**Kick-off: PCIe x4 to E1.S SSD adapter card**

Server integrators and test labs now buy E1.S drives, but many of their machines have free PCIe slots and no E1.S bays. We need an add-in card that carries one bare E1.S drive and wires it to the slot. Plan for 10,000 a year at a packed works cost of 10 dollars or less.

**Drive**
- 111.49 x 31.5 mm, 5.9 or 8.01 mm thick, about 50 g.
- SFF-TA-1002 1C edge: 56 contacts, 1.44 to 1.70 mm thick, centred 4.4 mm off the drive's centreline. It takes about 31 N to seat.
- Four M2 screw points, 26.2 mm apart across the drive. They lie 10.1 and 14.5 mm from the connector edge at one end, and 106.8 mm from it at the other.

**Host (PCIe CEM)**
- Card within 167.65 x 68.9 mm and 1.57 mm thick.
- Parts and drive no more than 14.47 mm above the card and 2.67 mm below it.
- Bracket's outer face 59.05 ±0.25 mm from the key.
- One box must serve full-height and low-profile chassis. The customer converts the card on a bench with only a screwdriver.

**Performance**
- Four lanes at 16 GT/s.
- Pass on the slot's full 25 W (2.1 A at 12 V).
- Cool a 16 W drive in the host's own air: 35 °C, 1.5 m/s along the card.
- No more than 65 g for everything in the box, because servers ship with the card fitted.

**Our shop**

We make circuit boards and small metal parts. The soldering line fills one face only. After soldering, one bench operator has three minutes a card.

**Design reasoning**

**What the brief comes down to**

The drive is longer than the card may be tall, and it has to be pushed in with 31 N. Its weight is only 0.5 N. The hard parts are height, alignment at the socket, and a bracket that customers can change. Positions along the card are from the PCIe end datum; heights are from the finger tips.

**Laying a 111 mm drive on a low-profile card**

1. *The drive lies flat, lengthwise.* Across the card, 111.49 mm doesn't fit in 68.9. Standing on an upright socket, it would far exceed the 14.47 mm allowed above the card. That calls for a right-angle socket.

2. *The socket sits at the bracket end, with its mouth facing away.* At the far end, the socket would need longer lanes from the card edge, which runs from 45 to 79.3 mm, and the drive would have to withdraw toward the bracket. Here the mouth is at 28.7 mm and the drive pulls out over the free end.

3. *The board ends with the drive.* The slot floor is at 28.7 - 7 = 21.7 mm, so the drive ends at 133.19 and the board at 133.2. The far screw points, at 128.5 mm, need board under them, so little length could be saved. The board measures 131.9 x 48.6 mm.

4. *The drive stays clear of the host's connector.* Its lower edge is 14.75 mm above the finger tips, 2 mm higher than the main lower edge of the board. A heel at the bracket end reaches down to 4.5 mm and gives the lower bracket screw board to clamp.

**Passing power and lanes straight through**

5. *There is a fuse but no converter.* The slot already supplies the drive's 12 V, and leaving the converter out serves the cost aim. Without a fuse the card would rely on the host's current limit, and a short could burn the board before that trips. The 12 V line therefore has a 4 A chip fuse at the card edge. With a quarter taken off for steady load and a tenth for heat, it carries 4 x 0.75 x 0.9 = 2.7 A, above the 2.1 needed.

6. *The board is four-layer FR4.* Lanes and 12 V run outside, with ground planes inside. Two layers would leave no unbroken plane beside the pairs; six would cost more. The 12 V copper is 2.5 mm wide at its neck. Six socket contacts share 2.1 A, or 0.35 A each against a rating of 1.1.

7. *The socket is bought.* It is a surface-mount 1C part with two pegs and four shell legs. The legs sit in plated slots and are soldered from the top, which suits a one-face line. Paste of 3.2 x 3 x 0.12 mm, about half of it metal, gives 0.58 mm³ for a 0.47 mm³ void. If the legs alone took the 31 N push, their shear would be 31 / (4 x 0.8 x 0.25) = 39 N/mm².

**Holding the drive level with its socket**

8. *Four standoffs 2.2 mm high carry the drive.* The slot is centred 3.05 mm above the board, and half of the thickest drive edge is 0.85 mm. A 1.70 mm edge on the standoffs occupies 2.2 to 3.9 mm, inside a slot of 2.125 to 3.975. It has 0.075 mm free on each side, so the standoff height is held within 0.05 mm; otherwise tightening the screws could press the edge against the housing.

9. *The standoffs are pressed in.* Loose spacers would fall off whenever the drive is out. Soldered ones would need a solderable finish, and their height would include the solder film. Each standoff is brass with a knurled 3.1 mm spigot in an unplated 3.0 mm hole. The spigot is 1.5 mm long, so it stays inside the 1.57 mm board.

10. *The card adds no cover or heat spreader yet.* With the card at about 47 g, 18 g remains. Over 111 x 31 mm that buys 18 / (111 x 31 x 0.0027) = 1.9 mm of aluminium. It would also need pads for two drive thicknesses, and it would add cost. The drive's top stays open to the host's air, but two faces shedding about 20 W/m²K would put a 16 W drive 16 / (2 x 0.111 x 0.031 x 20) = 116 °C above it, far too hot for flash. Closed brackets would dam the air as well, so each has nine vents of 10.4 x 3 mm. They open 263 mm², against (14.47 - 8.01) x 31.5 = 203 mm² of air around a thick drive. The drive still needs a finned sink within those 18 g, whose fins and pads have to be worked out. Even then, the 14.47 - 8.01 = 6.46 mm of air over and under a thick drive takes up only 1.5 x 0.00646 x 0.0315 x 1200 = 0.37 W/°C, so 16 W would warm it by 44 °C to 79, past the 70 °C that such drives usually allow. Will the buyer allow faster air or a lower wattage?

**Two chassis heights from one box**

11. *The box holds two brackets.* The chassis tabs sit 104.86 and 68.08 mm above the finger tips, and their screw slots open on opposite sides, so one bracket can't serve both. Stocking two versions of the card would break the one-box requirement.

12. *The threads are in the brackets.* Loose nuts would need a second tool. Each bracket has two ears with M3 threads 30.6 mm apart, so the same two screws fit either one. The 0.8 mm sheet alone gives 0.8 / 0.5 = 1.6 pitches. A collar formed 0.8 mm further gives 3.2.

13. *The screws are M3 x 4.* They reach 4 - 1.57 = 2.43 mm behind the board. A 5 mm screw would reach 3.43 and break the 2.67 limit. The screws clamp the bracket but don't locate it: in the standard's 3.18 mm holes they would let the tall tab sit 0.48 mm out and the short one 0.26, past the 0.25 allowed. Each bracket therefore has two stops, 0.4 mm high, for the board's end. The board's holes are 3.6 mm, which gives 0.3 mm of play each way. The 0.09 mm of the smaller holes is less than routing and forming can shift the board's end from the stops.

14. *The brackets are DC01 steel strip, nickel plated.* Stainless needs no plating, but costs more and is harder on the tools. The strip is a stock 0.8 mm against the standard's 0.86. A flange along each long edge stiffens the plate.

**Making the pieces**

- **Board:** etched, laminated, drilled, plated, routed and bevelled. Inside corners of the body are R1 for a 2 mm router. The fingers have a 20° bevel to lead them into the slot.
- **Brackets:** progressive dies, because there are 20,000 brackets a year, each with four bends, nine vents, two threaded collars and two stops. This asks for one thickness, a bend radius equal to it, and reliefs at flange ends. The stops are half-sheared in the flat strip, so bending can't shift them from the threads. The tall one is brushed and the short one tumbled before plating.
- **Standoffs:** turned, knurled, drilled, tapped and parted from brass bar in one set-up, then tumbled.
- **Bought:** the socket, the fuse and two wafer-head screws with locking patch. Small chip parts and a power LED are bought too.

**Putting it together**

1. Print paste, place the chip parts and the socket, then reflow.
2. Press in the four standoffs, with the board's back on an anvil cut away under the socket legs, which stand 0.33 mm proud.
3. Slide the board onto the tall bracket's ears, up to the two stops.
4. Hold the bracket square in a fixture and drive both screws from above.
5. Test with a drive, and pack with the short bracket.

**Check against the brief**

- **Card size:** met; 131.9 x 48.6 x 1.57 mm, within 167.65 x 68.9.
- **Height above the card:** met. The socket is 8.3 mm high. Even if all 8.01 mm of the thick drive lay above the standoffs, its top would be at 10.21, before the sink, which then has 14.47 - 10.21 = 4.26 mm.
- **Depth below the card:** met at nominal sizes only; 2.43 mm of the 2.67 at the screw tips. A screw 0.24 mm over length, as standards allow, on a board 0.13 mm thin would reach 4.24 - 1.44 = 2.80, so the screw's greatest length must be agreed with its maker.
- **Drive fit:** screw points met. Edge thickness met at nominal sizes only, with 0.075 mm free above and below a 1.70 mm edge; to be tested over the socket's tolerances. The standoffs' own 0.05 leaves 0.025 mm for those, so they must be added up first. Parts under the drive's board have 2.2 mm, less any chip parts below them; to be tested with each drive type.
- **Contact on thin edges:** to be tested. A 1.44 mm edge screwed down has its top at 3.64 mm, and the upper contacts rest at 3.55. They are lifted only 0.09 mm, or 0.04 on standoffs 0.05 low. The contact force at that lift must be worked out with the socket's maker; if it is too small, the socket has to change, as higher standoffs would press a 1.70 mm edge against the housing.
- **Seating push, 31 N:** the legs' 39 N/mm² is well under the 100 or so that mild steel bears in shear; socket retention to be tested.
- **Bracket face, 59.05 ±0.25 mm:** nominal met; both tabs are to be measured. The factory fixture holds the tall bracket square, but a customer has only the stops. The tall tab moves (104.86 - 7.8) / 30.6 = 3.2 times any difference between them, so 0.05 mm there takes up 0.16 of the 0.25. A board left 0.3 mm off one stop would put that tab 0.95 mm out and miss the limit. The short tab, which the customer fits, would miss it too, at 0.3 x (68.08 - 7.8) / 30.6 = 0.59 mm. Something must hold the board against both stops while the screws are tightened; the model has no such device yet.
- **Both chassis, screwdriver only:** met for the change itself, with two screws; squaring the bracket by hand, against its stops, is to be tested.
- **16 GT/s:** to be tested.
- **25 W:** copper temperature rise to be tested; estimated under 10 °C.
- **Cooling at 16 W:** missed by the sums in point 10, even with the sink; to be tested with it once the buyer has settled the air speed or wattage. The card depends wholly on the host's air.
- **Mass:** about 47 g with both brackets, before the sink, which may take all of the 18 g left; to be weighed with it.
- **One-face soldering:** met.
- **Three minutes of bench work:** to be tested.
- **Cost:** not costed; the 10 dollars must be checked before release, with the sink and packing counted. The passive circuit, four layers, plain steel strip and catalogue socket serve it.

The model that follows still lacks the sink and a means of holding the board against its stops, and can't be released without them, nor before the buyer has answered on cooling.

design.py (build123d, millimetres) builds the pieces and their assembly, and ends with product, the parts list, where each made piece names the folder of its shop programs. Its other words: bodies: what moves as one, the first standing still; joins: how the copies of a body hold; order: each copy with the way it comes from, and how far; show: about six seconds of the product at work; stands: false if it is held, hung or bolted down; mounted: what a wall, door or bench holds; beside: lies by the product; part_of: the larger machine; carries: the load of its use; yearly: how many are made in a year; spec: the ratings, loads, sizes and flows of such a product; tools: tool points with their payload.

FILE: design.py
"""PCIe x4 to E1.S SSD adapter card, with its spare low-profile bracket."""
from typing import NamedTuple

from build123d import *


# Board: u runs along the card from the standard's end datum, v up from the finger tips.
BOARD_T = 1.57  # PCIe CEM, as are the key, edge, tabs and bevel
KEY_U, KEY_W, KEY_DEPTH = 57.15, 1.9, 8.4
EDGE_START, EDGE_END, EDGE_CHAMFER = KEY_U - 12.15, KEY_U + 22.15, 0.5
BEVEL_ANGLE, BEVEL_DEPTH = 20, 1.3
BODY_V, TAB_V = 12.75, 4.5
HEEL_END, BLOCK_GAP, BLOCK_W = 15, 3.65, 8
BOARD_START, BOARD_END, BOARD_TOP, ROUTER_R = 1.3, 133.2, 48.6, 1
SCREW_U, SCREW_VS = 6, (7.8, 38.4)
SCREW_HOLE = 3.6  # wider than PCIe CEM's 3.18, so that the board's end can reach the bracket's stops
FUSE, FUSE_U, FUSE_V = (3.2, 1.6, 0.6), 48, 13.5  # by the 12 V fingers, clear of the drive's lower edge

# Seat for a bare E1.S drive, 111.49 x 31.5; the two posts near the socket are staggered.
# The drive and its M2 screws are the user's
DRIVE_V, POST_SPAN = 30.5, 26.2
DRIVE_T = 1.7  # its board at the thickest
POSTS = [(u, DRIVE_V + side * POST_SPAN / 2) for u, side in ((31.8, -1), (36.2, 1), (128.5, -1), (128.5, 1))]

# Socket, SFF-TA-1002 1C right angle: its origin lies on the board, under the middle of the mouth.
SOCKET_U, SOCKET_V = 28.7, DRIVE_V + 4.4
SOCKET_L, SOCKET_W, HOUSING_H = 11, 23, 6
SLOT_Z, SLOT_W, SLOT_H, LEAD_IN = 3.05, 18.8, 1.85, 0.8
SLOT_DEPTH = 7
SHELL_T, HOOD_W, HOOD_H, WALL_L, WALL_Z = 0.25, 19.4, 8.3, 6.6, 0.6
CHEEK_W, CHEEK_H = 1.9, 2.8
WINDOW, WINDOW_X, WINDOW_SPAN = 1.5, -2.7, 15.7
LATCH, LATCH_X, LATCH_IN, LATCH_SLIT = 1.3, -4.7, 0.3, 0.2
LEG_W, LEG_DOWN, LEG_SLOT = 0.8, 1.9, (1.1, 0.5)  # each leg is reflowed in a plated slot
LEG_PASTE, PASTE_ROOM = (3.2, 3), 0.3  # 0.58 mm3 of solder for the 0.47 that the leg leaves in its slot
LEGS = [(x, side * (SOCKET_W - SHELL_T) / 2) for x in (-1.1, LEG_W / 2 - WALL_L) for side in (-1, 1)]
PEG_D, PEG_DOWN, PEG_HOLE, PEGS = 1, 1.2, 1.1, [(-3.6, -9.8), (-3.6, 9.8)]
PINS, PIN_PITCH, PIN_W, PIN_T = 28, 0.6, 0.3, 0.2
PIN_YS = [((PINS - 1) / 2 - k) * PIN_PITCH for k in range(PINS)]
TAIL_X, TAIL_L = {"A": -6.2, "B": -10.9}, 1.2  # row A is the lower one
BEAM_X, APEX_X, TIP_X = -9, 2.2 - SLOT_DEPTH, 3.3 - SLOT_DEPTH
BEAM_RISE, APEX_GAP = 1.9, 1  # the drive spreads each beam by about 0.3

# Standoff
POST_D, POST_H, POST_CHAMFER = 4, SLOT_Z - DRIVE_T / 2, 0.15
WAIST_D, WAIST_Z, WAIST_W = 3.5, 0.5, 0.7
POST_THREAD, POST_PITCH, POST_MOUTH = 2, 0.4, 2.3  # M2, tapped through
SPIGOT_D, SPIGOT_L, SPIGOT_LEAD, POST_HOLE = 3.1, 1.5, 0.2, 3  # straight knurl, pressed into an unplated hole

# Wafer-head screw M3 x 4
HEAD_D, HEAD_H = 5.5, 1.1
SCREW_D, SCREW_PITCH, SCREW_L = 3, 0.5, 4  # the tip stays within the 2.67 allowed behind the board

# Brackets: plate, tongue and top tab are PCIe CEM's; lip, ledge, ears, stops and vents are the maker's own.
# x is the card's v, y runs across from the edge by the board, z inward from the outer face.
SHEET = 0.8  # stock strip for the standard's 0.86
BEND_R, CORNER_R, TAB_R = 0.8, 0.4, 1.27
FACE_U = KEY_U - 59.05
WIDTH, FULL_LENGTH, LOW_LENGTH = 18.42, 120.02, 79.2
FULL_TOP, LOW_TOP = TAB_V + 100.36, TAB_V + 63.58  # the top tab's underside, which lies on the chassis
TONGUE_L, TONGUE_IN, TONGUE_R = 7.27, 4.11, 1.91
KINK_L, KINK_ANGLE = 5.07, 5
TAB_OFFSET, TAB_INSET, CHASSIS_SLOT = 3.17, 2.54, 4.42
FULL_TAB, FULL_FLARE = 11.43, 2.92
FULL_SLOT = 5.08
LOW_TAB, LOW_SLOT = 11.84, 6.35
NOTCH_FROM, NOTCH_TO, NOTCH_DEPTH = WIDTH - 13.97, WIDTH - 10.92, 3.81  # without the standard's two lances
SEAT_Y = WIDTH - 17.15  # the ears' face, on which the board lies
ROOT_Y = SEAT_Y + BEND_R  # both flanges start to bend this far from their edge
LIP_W, LEDGE_W, EAR_L = 0.9, 1.9, 10  # past the bend
EAR_W, COLLAR_H = 8, 0.8
EAR_HOLE = SCREW_U - FACE_U - SHEET - BEND_R
STOP_L, STOP_W, STOP_H = 3, 0.8, 0.4  # half-sheared, one at the root of each ear
STOP_MID = BOARD_START - FACE_U - SHEET - BEND_R - STOP_W / 2
VENT_L, VENT_W, VENT_XS = 10.4, 3, [DRIVE_V + 5 * k for k in range(-4, 5)]
LEDGE_START = SCREW_VS[0] - EAR_W / 2
FULL_LIP, FULL_LEDGE_END = (5.5, 100.5), 90
FULL_RELIEF = 1  # notches keep the flanges' ends from tearing
LOW_LIP, LOW_LEDGE_END, LOW_RELIEF = (6, 61.8), 65.5, 1.6


def outline(corners):
    """A face from corners (x, y) or (x, y, radius)."""
    with BuildSketch(mode=Mode.PRIVATE) as sketch:
        with BuildLine():
            FilletPolyline(*[c[:2] for c in corners], radius=[c[2] if c[2:] else 0 for c in corners], close=True)
        make_face()
    return sketch.face() if sketch.face().normal_at().Z > 0 else -sketch.face()


def board_outline():
    block_end, c = EDGE_START - BLOCK_GAP, EDGE_CHAMFER
    key_from, key_to = KEY_U - KEY_W / 2, KEY_U + KEY_W / 2
    with BuildSketch() as sketch:
        add(outline([
            (BOARD_START, TAB_V), (HEEL_END, TAB_V), (HEEL_END, BODY_V, ROUTER_R),
            (block_end - BLOCK_W, BODY_V, ROUTER_R), (block_end - BLOCK_W, TAB_V), (block_end, TAB_V),
            (EDGE_START, TAB_V), (EDGE_START, c), (EDGE_START + c, 0),
            (key_from - c, 0), (key_from, c), (key_to, c), (key_to + c, 0),
            (EDGE_END - c, 0), (EDGE_END, c), (EDGE_END, BODY_V, ROUTER_R),
            (BOARD_END, BODY_V), (BOARD_END, BOARD_TOP), (BOARD_START, BOARD_TOP)]))
        for u, width, depth in ((KEY_U, KEY_W, KEY_DEPTH), (block_end + BLOCK_GAP / 2, BLOCK_GAP, BODY_V)):
            with Locations((u, 0)):
                SlotOverall(2 * depth, width, rotation=90, mode=Mode.SUBTRACT)
    return sketch.sketch


def make_board():
    with BuildPart() as board:
        extrude(board_outline(), BOARD_T)
        with Locations(*[(SCREW_U, v) for v in SCREW_VS]):
            Hole(SCREW_HOLE / 2)
        with Locations(*POSTS):
            Hole(POST_HOLE / 2)
        with BuildSketch(Pos(SOCKET_U, SOCKET_V)):
            with Locations(*LEGS):
                SlotOverall(*LEG_SLOT)
            with Locations(*PEGS):
                Circle(PEG_HOLE / 2)
        extrude(amount=BOARD_T, mode=Mode.SUBTRACT)
        with BuildSketch(Plane.YZ.offset(EDGE_START)):  # bevel on both faces of the card edge
            with Locations((BEVEL_DEPTH, 0)):
                Rectangle(2 * BEVEL_DEPTH, BOARD_T, rotation=180 - BEVEL_ANGLE, align=Align.MIN)
            mirror(about=Plane.XZ.offset(-BOARD_T / 2))
        extrude(amount=EDGE_END - EDGE_START, mode=Mode.SUBTRACT)
    return board.part


class Fold(NamedTuple):
    """A bend and the leaf beyond it. The root plane lies on the inside face where the bend starts, y toward the leaf."""
    root: Plane
    angle: float
    leaf: list  # corners, from one end of the bend round to the other

    def plane(self):
        return Plane(self.root.location * Pos(0, 0, BEND_R) * Rot(self.angle, 0, 0) * Pos(0, 0, -BEND_R))


class Bracket(NamedTuple):
    tip: float  # x of the tongue's end
    plate: list
    folds: dict
    slot: tuple  # the chassis screw's centre on the tab, and the slot's open end


def relief(x, way, edge, width):
    """Corners from the plate's edge through a relief notch to the end of a flange at x."""
    inward = 1 if edge < WIDTH / 2 else -1
    root = WIDTH / 2 - inward * (WIDTH / 2 - ROOT_Y)
    floor, side = root + inward * SHEET * 0.75, x + way * width
    return [(side, edge, CORNER_R), (side, floor, CORNER_R), (x, floor, CORNER_R), (x, root)]


def bracket(top, length, head, tab, slot, lip, ledge_end, gap):
    """What both brackets share: tongue, stiffening lip and the ledge with two ears. head: the plate's corners at the tab."""
    tip = top - length
    kink, neck = tip + KINK_L, tip + TONGUE_L
    low, high = TONGUE_IN, WIDTH - TONGUE_IN
    plate = [(kink, low), (neck, low, CORNER_R), (neck + TONGUE_IN, 0, CORNER_R), *relief(LEDGE_START, -1, 0, gap), *head,
             *relief(lip[0], -1, WIDTH, gap)[::-1], (neck + TONGUE_IN, WIDTH, CORNER_R), (neck, high, CORNER_R), (kink, high)]
    first, second = SCREW_VS
    ears = [(LEDGE_START, 0), (LEDGE_START, EAR_L, TAB_R), (first + EAR_W / 2, EAR_L, TAB_R), (first + EAR_W / 2, LEDGE_W, BEND_R),
            (second - EAR_W / 2, LEDGE_W, BEND_R), (second - EAR_W / 2, EAR_L, TAB_R), (second + EAR_W / 2, EAR_L, TAB_R),
            (second + EAR_W / 2, LEDGE_W, BEND_R), (ledge_end, LEDGE_W, BEND_R), (ledge_end, 0)]
    return Bracket(tip, plate, {
        "lip": Fold(Plane((0, WIDTH - ROOT_Y, SHEET), (1, 0, 0), (0, 0, 1)), 90,
                    [(lip[0], 0), (lip[0], LIP_W, CORNER_R), (lip[1], LIP_W, CORNER_R), (lip[1], 0)]),
        "ledge": Fold(Plane((0, ROOT_Y, SHEET), (-1, 0, 0), (0, 0, 1)), 90, [(-x, *rest) for x, *rest in ears]),
        "tab": Fold(Plane((top - BEND_R, 0, 0), (0, 1, 0), (0, 0, -1)), 90, tab),
        "tip": Fold(Plane((kink, 0, 0), (0, -1, 0), (0, 0, -1)), KINK_ANGLE,
                    [(-low, 0), (-low, KINK_L, TONGUE_R), (-high, KINK_L, TONGUE_R), (-high, 0)])}, slot)


def full_height():
    root, reach = FULL_TOP - BEND_R, FULL_TAB - BEND_R
    low, high, flare = -TAB_OFFSET, WIDTH - TAB_INSET, FULL_TOP + SHEET - FULL_FLARE
    head = [*relief(FULL_LEDGE_END, 1, 0, FULL_RELIEF)[::-1], (flare - TAB_OFFSET, 0, CORNER_R), (flare, low, CORNER_R),
            (root, low), (root, high), (FULL_LIP[1], high, CORNER_R), (FULL_LIP[1], WIDTH - ROOT_Y)]
    tab = [(low, 0), (low, reach, TAB_R), (NOTCH_FROM, reach, CORNER_R), (NOTCH_FROM, reach - NOTCH_DEPTH, CORNER_R),
           (NOTCH_TO, reach - NOTCH_DEPTH, CORNER_R), (NOTCH_TO, reach, CORNER_R), (high, reach, TAB_R), (high, 0)]
    slot = (0, FULL_SLOT - BEND_R), (low, FULL_SLOT - BEND_R)
    return bracket(FULL_TOP, FULL_LENGTH, head, tab, slot, FULL_LIP, FULL_LEDGE_END, FULL_RELIEF)


def low_profile():
    root, reach, high = LOW_TOP - BEND_R, LOW_TAB - BEND_R, WIDTH + TAB_OFFSET
    head = [(LOW_LEDGE_END, ROOT_Y), (LOW_LEDGE_END, TAB_INSET, CORNER_R), (root, TAB_INSET), (root, WIDTH),
            *relief(LOW_LIP[1], 1, WIDTH, LOW_RELIEF)]
    tab = [(TAB_INSET, 0), (TAB_INSET, reach, TAB_R), (high, reach, TAB_R), (high, SHEET, CORNER_R), (WIDTH, SHEET, CORNER_R), (WIDTH, 0)]
    slot = (WIDTH, LOW_SLOT - BEND_R), (high, LOW_SLOT - BEND_R)
    return bracket(LOW_TOP, LOW_LENGTH, head, tab, slot, LOW_LIP, LOW_LEDGE_END, LOW_RELIEF)


def fold_up(shape):
    with BuildPart() as part:
        extrude(outline(shape.plate), SHEET)
        with BuildSketch(Plane.XY):  # vents
            with Locations(*[(x, WIDTH / 2) for x in VENT_XS]):
                SlotOverall(VENT_L, VENT_W, rotation=90)
        extrude(amount=SHEET, mode=Mode.SUBTRACT)
        for fold in shape.folds.values():
            start, end = sorted((fold.leaf[0][0], fold.leaf[-1][0]))
            section = fold.root * Rot(90, 0, 0) * outline([(start, 0), (start, -SHEET), (end, -SHEET), (end, 0)])
            revolve(section, Axis(fold.root.origin + fold.root.z_dir * BEND_R, fold.root.x_dir), fold.angle)
            extrude(fold.plane() * outline(fold.leaf), -SHEET)
        with BuildSketch(shape.folds["tab"].plane()):
            SlotCenterPoint(shape.slot[1], shape.slot[0], CHASSIS_SLOT)
        extrude(amount=-SHEET, mode=Mode.SUBTRACT)
        for d, mode in ((SCREW_D + SHEET, Mode.ADD), (SCREW_D, Mode.SUBTRACT)):  # extruded collars, roll-tapped M3
            with BuildSketch(shape.folds["ledge"].plane()):
                with Locations(*[(-v, EAR_HOLE) for v in SCREW_VS]):
                    Circle(d / 2)
            extrude(amount=-SHEET - COLLAR_H, mode=mode)
        for z, mode in ((0, Mode.ADD), (-SHEET, Mode.SUBTRACT)):  # stops for the board's end, hollow behind
            with BuildSketch(shape.folds["ledge"].plane().offset(z)):
                with Locations(*[(-v, STOP_MID) for v in SCREW_VS]):
                    SlotOverall(STOP_L, STOP_W)
            extrude(amount=STOP_H, mode=mode)
    return part.part


def make_full_height_bracket():
    return fold_up(full_height())


def make_low_profile_bracket():
    return fold_up(low_profile())


def make_standoff():
    r, c = POST_D / 2, POST_CHAMFER
    with BuildPart() as post:
        with BuildSketch(Plane.XZ):
            Polygon((0, -SPIGOT_L), (SPIGOT_D / 2 - SPIGOT_LEAD, -SPIGOT_L), (SPIGOT_D / 2, SPIGOT_LEAD - SPIGOT_L),
                    (SPIGOT_D / 2, 0), (r, 0), (r, WAIST_Z),
                    (WAIST_D / 2, WAIST_Z), (WAIST_D / 2, WAIST_Z + WAIST_W), (r, WAIST_Z + WAIST_W),
                    (r, POST_H - c), (r - c, POST_H), (0, POST_H), align=None)
        revolve(axis=Axis.Z)
        with Locations((0, 0, POST_H)):
            CounterSinkHole(POST_THREAD / 2, POST_MOUTH / 2, counter_sink_angle=90)
    return post.part


def make_screw():
    with BuildPart() as screw:
        Cylinder(HEAD_D / 2, HEAD_H, align=(Align.CENTER, Align.CENTER, Align.MIN))
        fillet(screw.edges().sort_by(Axis.Z)[-1], 0.35)
        Cylinder(SCREW_D / 2, SCREW_L, align=(Align.CENTER, Align.CENTER, Align.MAX))
        chamfer(screw.edges().sort_by(Axis.Z)[0], 0.3)
        for plane in (Plane.XZ, Plane.YZ):  # cross recess
            with BuildSketch(plane):
                with Locations((0, HEAD_H)):
                    Trapezoid(2.8, 1.5, 55, rotation=180, align=(Align.CENTER, Align.MIN))
            extrude(amount=0.3, both=True, mode=Mode.SUBTRACT)
    return screw.part


def make_fuse():
    with BuildPart() as fuse:
        Box(*FUSE, align=(Align.CENTER, Align.CENTER, Align.MIN))
    return fuse.part


def make_contact_row(row):
    """28 strips, each from its solder tail up and forward to the point that presses on the drive's pad."""
    side = 1 if row == "B" else -1
    heel, foot = TAIL_X[row] + side * TAIL_L / 2, PIN_T / 2
    beam, apex = SLOT_Z + side * BEAM_RISE, SLOT_Z + side * (APEX_GAP + PIN_T) / 2
    step = 2 * PIN_T
    lead = [(heel, beam)] if row == "B" else [(heel - step, foot + step), (BEAM_X - step, foot + step), (BEAM_X - step, beam)]
    with BuildPart() as contact:
        with BuildSketch(Plane.XZ):
            with BuildLine():
                Polyline((heel - side * TAIL_L, foot), (heel, foot), *lead, (BEAM_X, beam), (APEX_X, apex), (TIP_X, apex + side * 0.7))
                offset(amount=PIN_T / 2, kind=Kind.ARC)
            make_face()
        extrude(amount=PIN_W / 2, both=True)
    with BuildPart() as contacts:
        with Locations(*[(0, y) for y in PIN_YS]):
            add(contact.part)
    return contacts.part


def make_socket_shell():
    """Side walls, shoulders and a raised hood with two latch windows."""
    w, h, t = SOCKET_W / 2, HOUSING_H + SHELL_T, SHELL_T

    def hat(inset):
        half = [(w - inset, WALL_Z), (w - inset, h - inset, 2 * t - inset),
                (HOOD_W / 2 - inset, h - inset, t + inset), (HOOD_W / 2 - inset, HOOD_H - inset, 2 * t - inset)]
        return outline(half + [(-y, *rest) for y, *rest in half[::-1]])

    with BuildPart() as shell:
        with BuildSketch(Plane.YZ.offset(-2 * t)):
            add(hat(0))
            add(hat(t), mode=Mode.SUBTRACT)
        extrude(amount=2 * t - SOCKET_L)
        with Locations((-WALL_L, 0, h - 2 * t)):  # the side walls end short of the back
            Box(SOCKET_L, SOCKET_W, h, align=(Align.MAX, Align.CENTER, Align.MAX), mode=Mode.SUBTRACT)
        with BuildSketch(Plane.XY.offset(SLOT_Z - CHEEK_H / 2)):  # cheeks, folded round the mouth's ends
            add(outline([(-3 * t, w), (0, w, 1.8 * t), (0, w - CHEEK_W), (-t, w - CHEEK_W), (-t, w - t, 0.8 * t), (-3 * t, w - t)]))
            mirror(about=Plane.XZ)
        extrude(amount=CHEEK_H)
        with Locations(*[(x, y, WALL_Z) for x, y in LEGS]):
            Box(LEG_W, t, WALL_Z + LEG_DOWN, align=(Align.CENTER, Align.CENTER, Align.MAX))
        with Locations((WINDOW_X, -WINDOW_SPAN / 2, HOOD_H), (WINDOW_X, WINDOW_SPAN / 2, HOOD_H)):
            Box(WINDOW, WINDOW, 2 * t, mode=Mode.SUBTRACT)
        with Locations((LATCH_X, 0, SLOT_Z)):
            Box(LATCH, SOCKET_W, LATCH + 2 * LATCH_SLIT, mode=Mode.SUBTRACT)
        with BuildSketch(Plane.XY.offset(SLOT_Z)):  # a bridge in each wall, lanced into the housing
            with Locations((LATCH_X, w)):
                Polygon((-LATCH / 2, -t), (0, -LATCH_IN - t), (LATCH / 2, -t), (LATCH / 2, 0), (0, -LATCH_IN), (-LATCH / 2, 0), align=None)
            mirror(about=Plane.XZ)
        extrude(amount=LATCH / 2, both=True)
    return shell.part

def make_socket_housing():
    shell, contacts = make_socket_shell(), [make_contact_row(row) for row in TAIL_X]
    with BuildPart() as housing:
        with BuildSketch(Plane.YZ):
            add(outline([(-SOCKET_W / 2, 0), (SOCKET_W / 2, 0), (SOCKET_W / 2, HOUSING_H, 2 * SHELL_T), (-SOCKET_W / 2, HOUSING_H, 2 * SHELL_T)]))
        extrude(amount=-SOCKET_L)
        with Locations((0, -SOCKET_W / 2, 0), (0, SOCKET_W / 2, 0)):  # seats of the shell's walls
            Box(2 * WALL_L, 2 * SHELL_T, 2 * HOUSING_H, mode=Mode.SUBTRACT)
        with Locations((LATCH_X, -SOCKET_W / 2, SLOT_Z), (LATCH_X, SOCKET_W / 2, SLOT_Z)):  # pockets for the shell's bridges
            Box(LATCH, 2 * (LATCH_IN + SHELL_T), LATCH, mode=Mode.SUBTRACT)
        with BuildSketch(Plane.XZ):  # the slot and its lead-in
            Polygon((0, SLOT_Z), (0, SLOT_Z + SLOT_H / 2 + LEAD_IN), (-LEAD_IN, SLOT_Z + SLOT_H / 2),
                    (-SLOT_DEPTH, SLOT_Z + SLOT_H / 2), (-SLOT_DEPTH, SLOT_Z), align=None)
            mirror(about=Plane.XZ.offset(-SLOT_Z))
        extrude(amount=SLOT_W / 2, both=True, mode=Mode.SUBTRACT)
        with Locations((TAIL_X["A"] + TAIL_L, 0, 0)):  # room for the solder joints
            Box(SOCKET_L, SLOT_W, 4 * PIN_T, align=(Align.MAX, Align.CENTER, Align.CENTER), mode=Mode.SUBTRACT)
        with Locations(*LEGS):  # the housing stands clear of the legs' paste
            Box(*[side + PASTE_ROOM for side in LEG_PASTE], 2 * PASTE_ROOM, mode=Mode.SUBTRACT)
        with Locations(*[(BEAM_X, y, SLOT_Z) for y in PIN_YS]):  # passages in which the beams flex
            Box(TIP_X + PIN_T - BEAM_X, PIN_W, 2 * (BEAM_RISE + PIN_T), align=(Align.MIN, Align.CENTER, Align.CENTER), mode=Mode.SUBTRACT)
        with Locations(*PEGS):
            Cylinder(PEG_D / 2, PEG_DOWN, align=(Align.CENTER, Align.CENTER, Align.MAX))
        add([shell, *contacts], mode=Mode.SUBTRACT)
    return housing.part


CARD = Location((0, 0, TAB_OFFSET + SEAT_Y), (0, 0, -90))
TOP = CARD * Pos(0, 0, BOARD_T)
SOCKET = TOP * Pos(SOCKET_U, SOCKET_V)
BRACKET = Location((0, -FACE_U, TAB_OFFSET), (90, 0, 0))
SPARE = Pos(93, 55, 0.02) * Rot(0, 0, 176) * Rot(0, 0.6, 0) * Rot(80.5, 0, 0)

if __name__ == "__main__":
    standoff, screw = make_standoff(), make_screw()
    assembly = Compound(children=[
        BRACKET * make_full_height_bracket(),  # Full-height bracket-1
        CARD * make_board(),  # Board-1
        *[TOP * Pos(u, v) * standoff for u, v in POSTS],  # Standoff
        SOCKET * make_socket_housing(),  # Socket housing-1
        SOCKET * make_socket_shell(),  # Socket shell-1
        SOCKET * make_contact_row("B"),  # Upper contacts-1
        SOCKET * make_contact_row("A"),  # Lower contacts-1
        TOP * Pos(FUSE_U, FUSE_V) * make_fuse(),  # Chip fuse-1
        *[TOP * Pos(SCREW_U, v) * screw for v in SCREW_VS],  # Bracket screw
        SPARE * make_low_profile_bracket(),  # Low-profile bracket-1
    ])

SOCKET_NAME = "card-edge socket SFF-TA-1002 1C, 56 contacts, right angle, surface mount, 1.1 A a contact"
SOCKET_COPIES = ["Socket housing-1", "Socket shell-1", "Upper contacts-1", "Lower contacts-1"]
STRIP = "steel DC01"
STANDOFFS = [f"Standoff-{k + 1}" for k in range(len(POSTS))]
COLLARS = [{"male": False, "d": SCREW_D, "pitch": SCREW_PITCH, "from": [v, SEAT_Y, SCREW_U - FACE_U],
            "to": [v, SEAT_Y - SHEET - COLLAR_H, SCREW_U - FACE_U]} for v in SCREW_VS]

product = {
    "name": "PCIe x4 to E1.S SSD adapter card",
    "yearly": 10000,

    "pieces": {
        "Board": {"folder": "board", "material": "FR4", "finish": "#e8301e plastic"},
        "Full-height bracket": {"folder": "full_height_bracket", "material": STRIP, "finish": "nickel", "threads": COLLARS},
        "Low-profile bracket": {"folder": "low_profile_bracket", "material": STRIP, "finish": "nickel", "threads": COLLARS},
        "Standoff": {"folder": "standoff", "material": "brass C360", "finish": "brass"},
        "Socket housing": {"bought": SOCKET_NAME, "material": "LCP-GF30 V0", "finish": "black plastic", "grams": 2},
        "Socket shell": {"bought": SOCKET_NAME, "material": "steel", "finish": "nickel", "grams": 0.7},
        # The contacts are gold at the tips only, and tinned at the tails
        "Upper contacts": {"bought": SOCKET_NAME, "material": "phosphor bronze", "finish": "gold", "grams": 0.25},
        "Lower contacts": {"bought": SOCKET_NAME, "material": "phosphor bronze", "finish": "gold", "grams": 0.12},
        "Chip fuse": {"bought": "chip fuse 4 A, 32 V, 3.2 x 1.6 mm, surface mount", "material": "FR4", "finish": "black plastic", "grams": 0.01},
        "Bracket screw": {"bought": "wafer-head screw M3 x 4, cross recess, with locking patch", "material": "steel",
                          "finish": "zinc steel", "grams": 0.4,
                          "threads": [{"male": True, "d": SCREW_D, "pitch": SCREW_PITCH, "from": [0, 0, 0], "to": [0, 0, -SCREW_L]}]},
    },
    "bodies": {"card": ["Full-height bracket-1", "Board-1"]},
    "joins": [[copy, "Board-1", "solder"] for copy in [*SOCKET_COPIES[1:], "Chip fuse-1"]] + [[copy, "Board-1", "press"] for copy in STANDOFFS],
    "order": [
        {"group": "card", "steps": [
            {"put": ["Board-1"]},
            {"put": ["Chip fuse-1"], "from": [0, 0, 1], "travel": 10},
            {"put": SOCKET_COPIES, "from": [0, 0, 1], "travel": 15},
            {"put": STANDOFFS, "from": [0, 0, 1], "travel": 10}]},  # pressed in after reflow
        {"put": ["Full-height bracket-1"]},
        {"put": ["@card"], "from": [0, -1, 0], "travel": 20},
        {"put": ["Bracket screw-1", "Bracket screw-2"], "from": [0, 0, 1], "travel": 20},
        {"put": ["Low-profile bracket-1"], "from": [0, 0, 1], "travel": 25},
    ],
    "show": [{"light": False, "seconds": 1}, {"light": True, "seconds": 5}],  # the power LED
    "carries": [{"on": STANDOFFS, "newtons": 0.5}],  # the drive
    "stands": False,
    "mounted": ["Full-height bracket-1"],  # the host's slot holds the card edge as well
    "beside": ["Low-profile bracket-1"],
    "part_of": "server",
    "spec": {
        "mates": [["Board-1", "PCIe card"], ["Full-height bracket-1", "PCIe bracket"], ["Low-profile bracket-1", "PCIe bracket"],
                  ["Socket housing-1", "SFF-TA-1002 1C socket"]],
        "swap": {"pull": [1, 0, 0], "grip": "Full-height bracket-1", "tools": True},  # power off, and the host's screw out of the top tab
        "loads": [{"on": "Socket housing-1", "newtons": 31, "way": [0, 1, 0]}],  # the drive going in: 1.1 N a pair of contacts
        "amps": {"Board-1": 2.1},  # in the 12 V pour, 2.5 wide at its neck, not the whole section
        "volts": 12,
        "watts": 25,  # the slot's limit, which the card can pass on; a bare drive draws 12 to 16, the card itself about 0.1
        "grams": 47,
    },
}
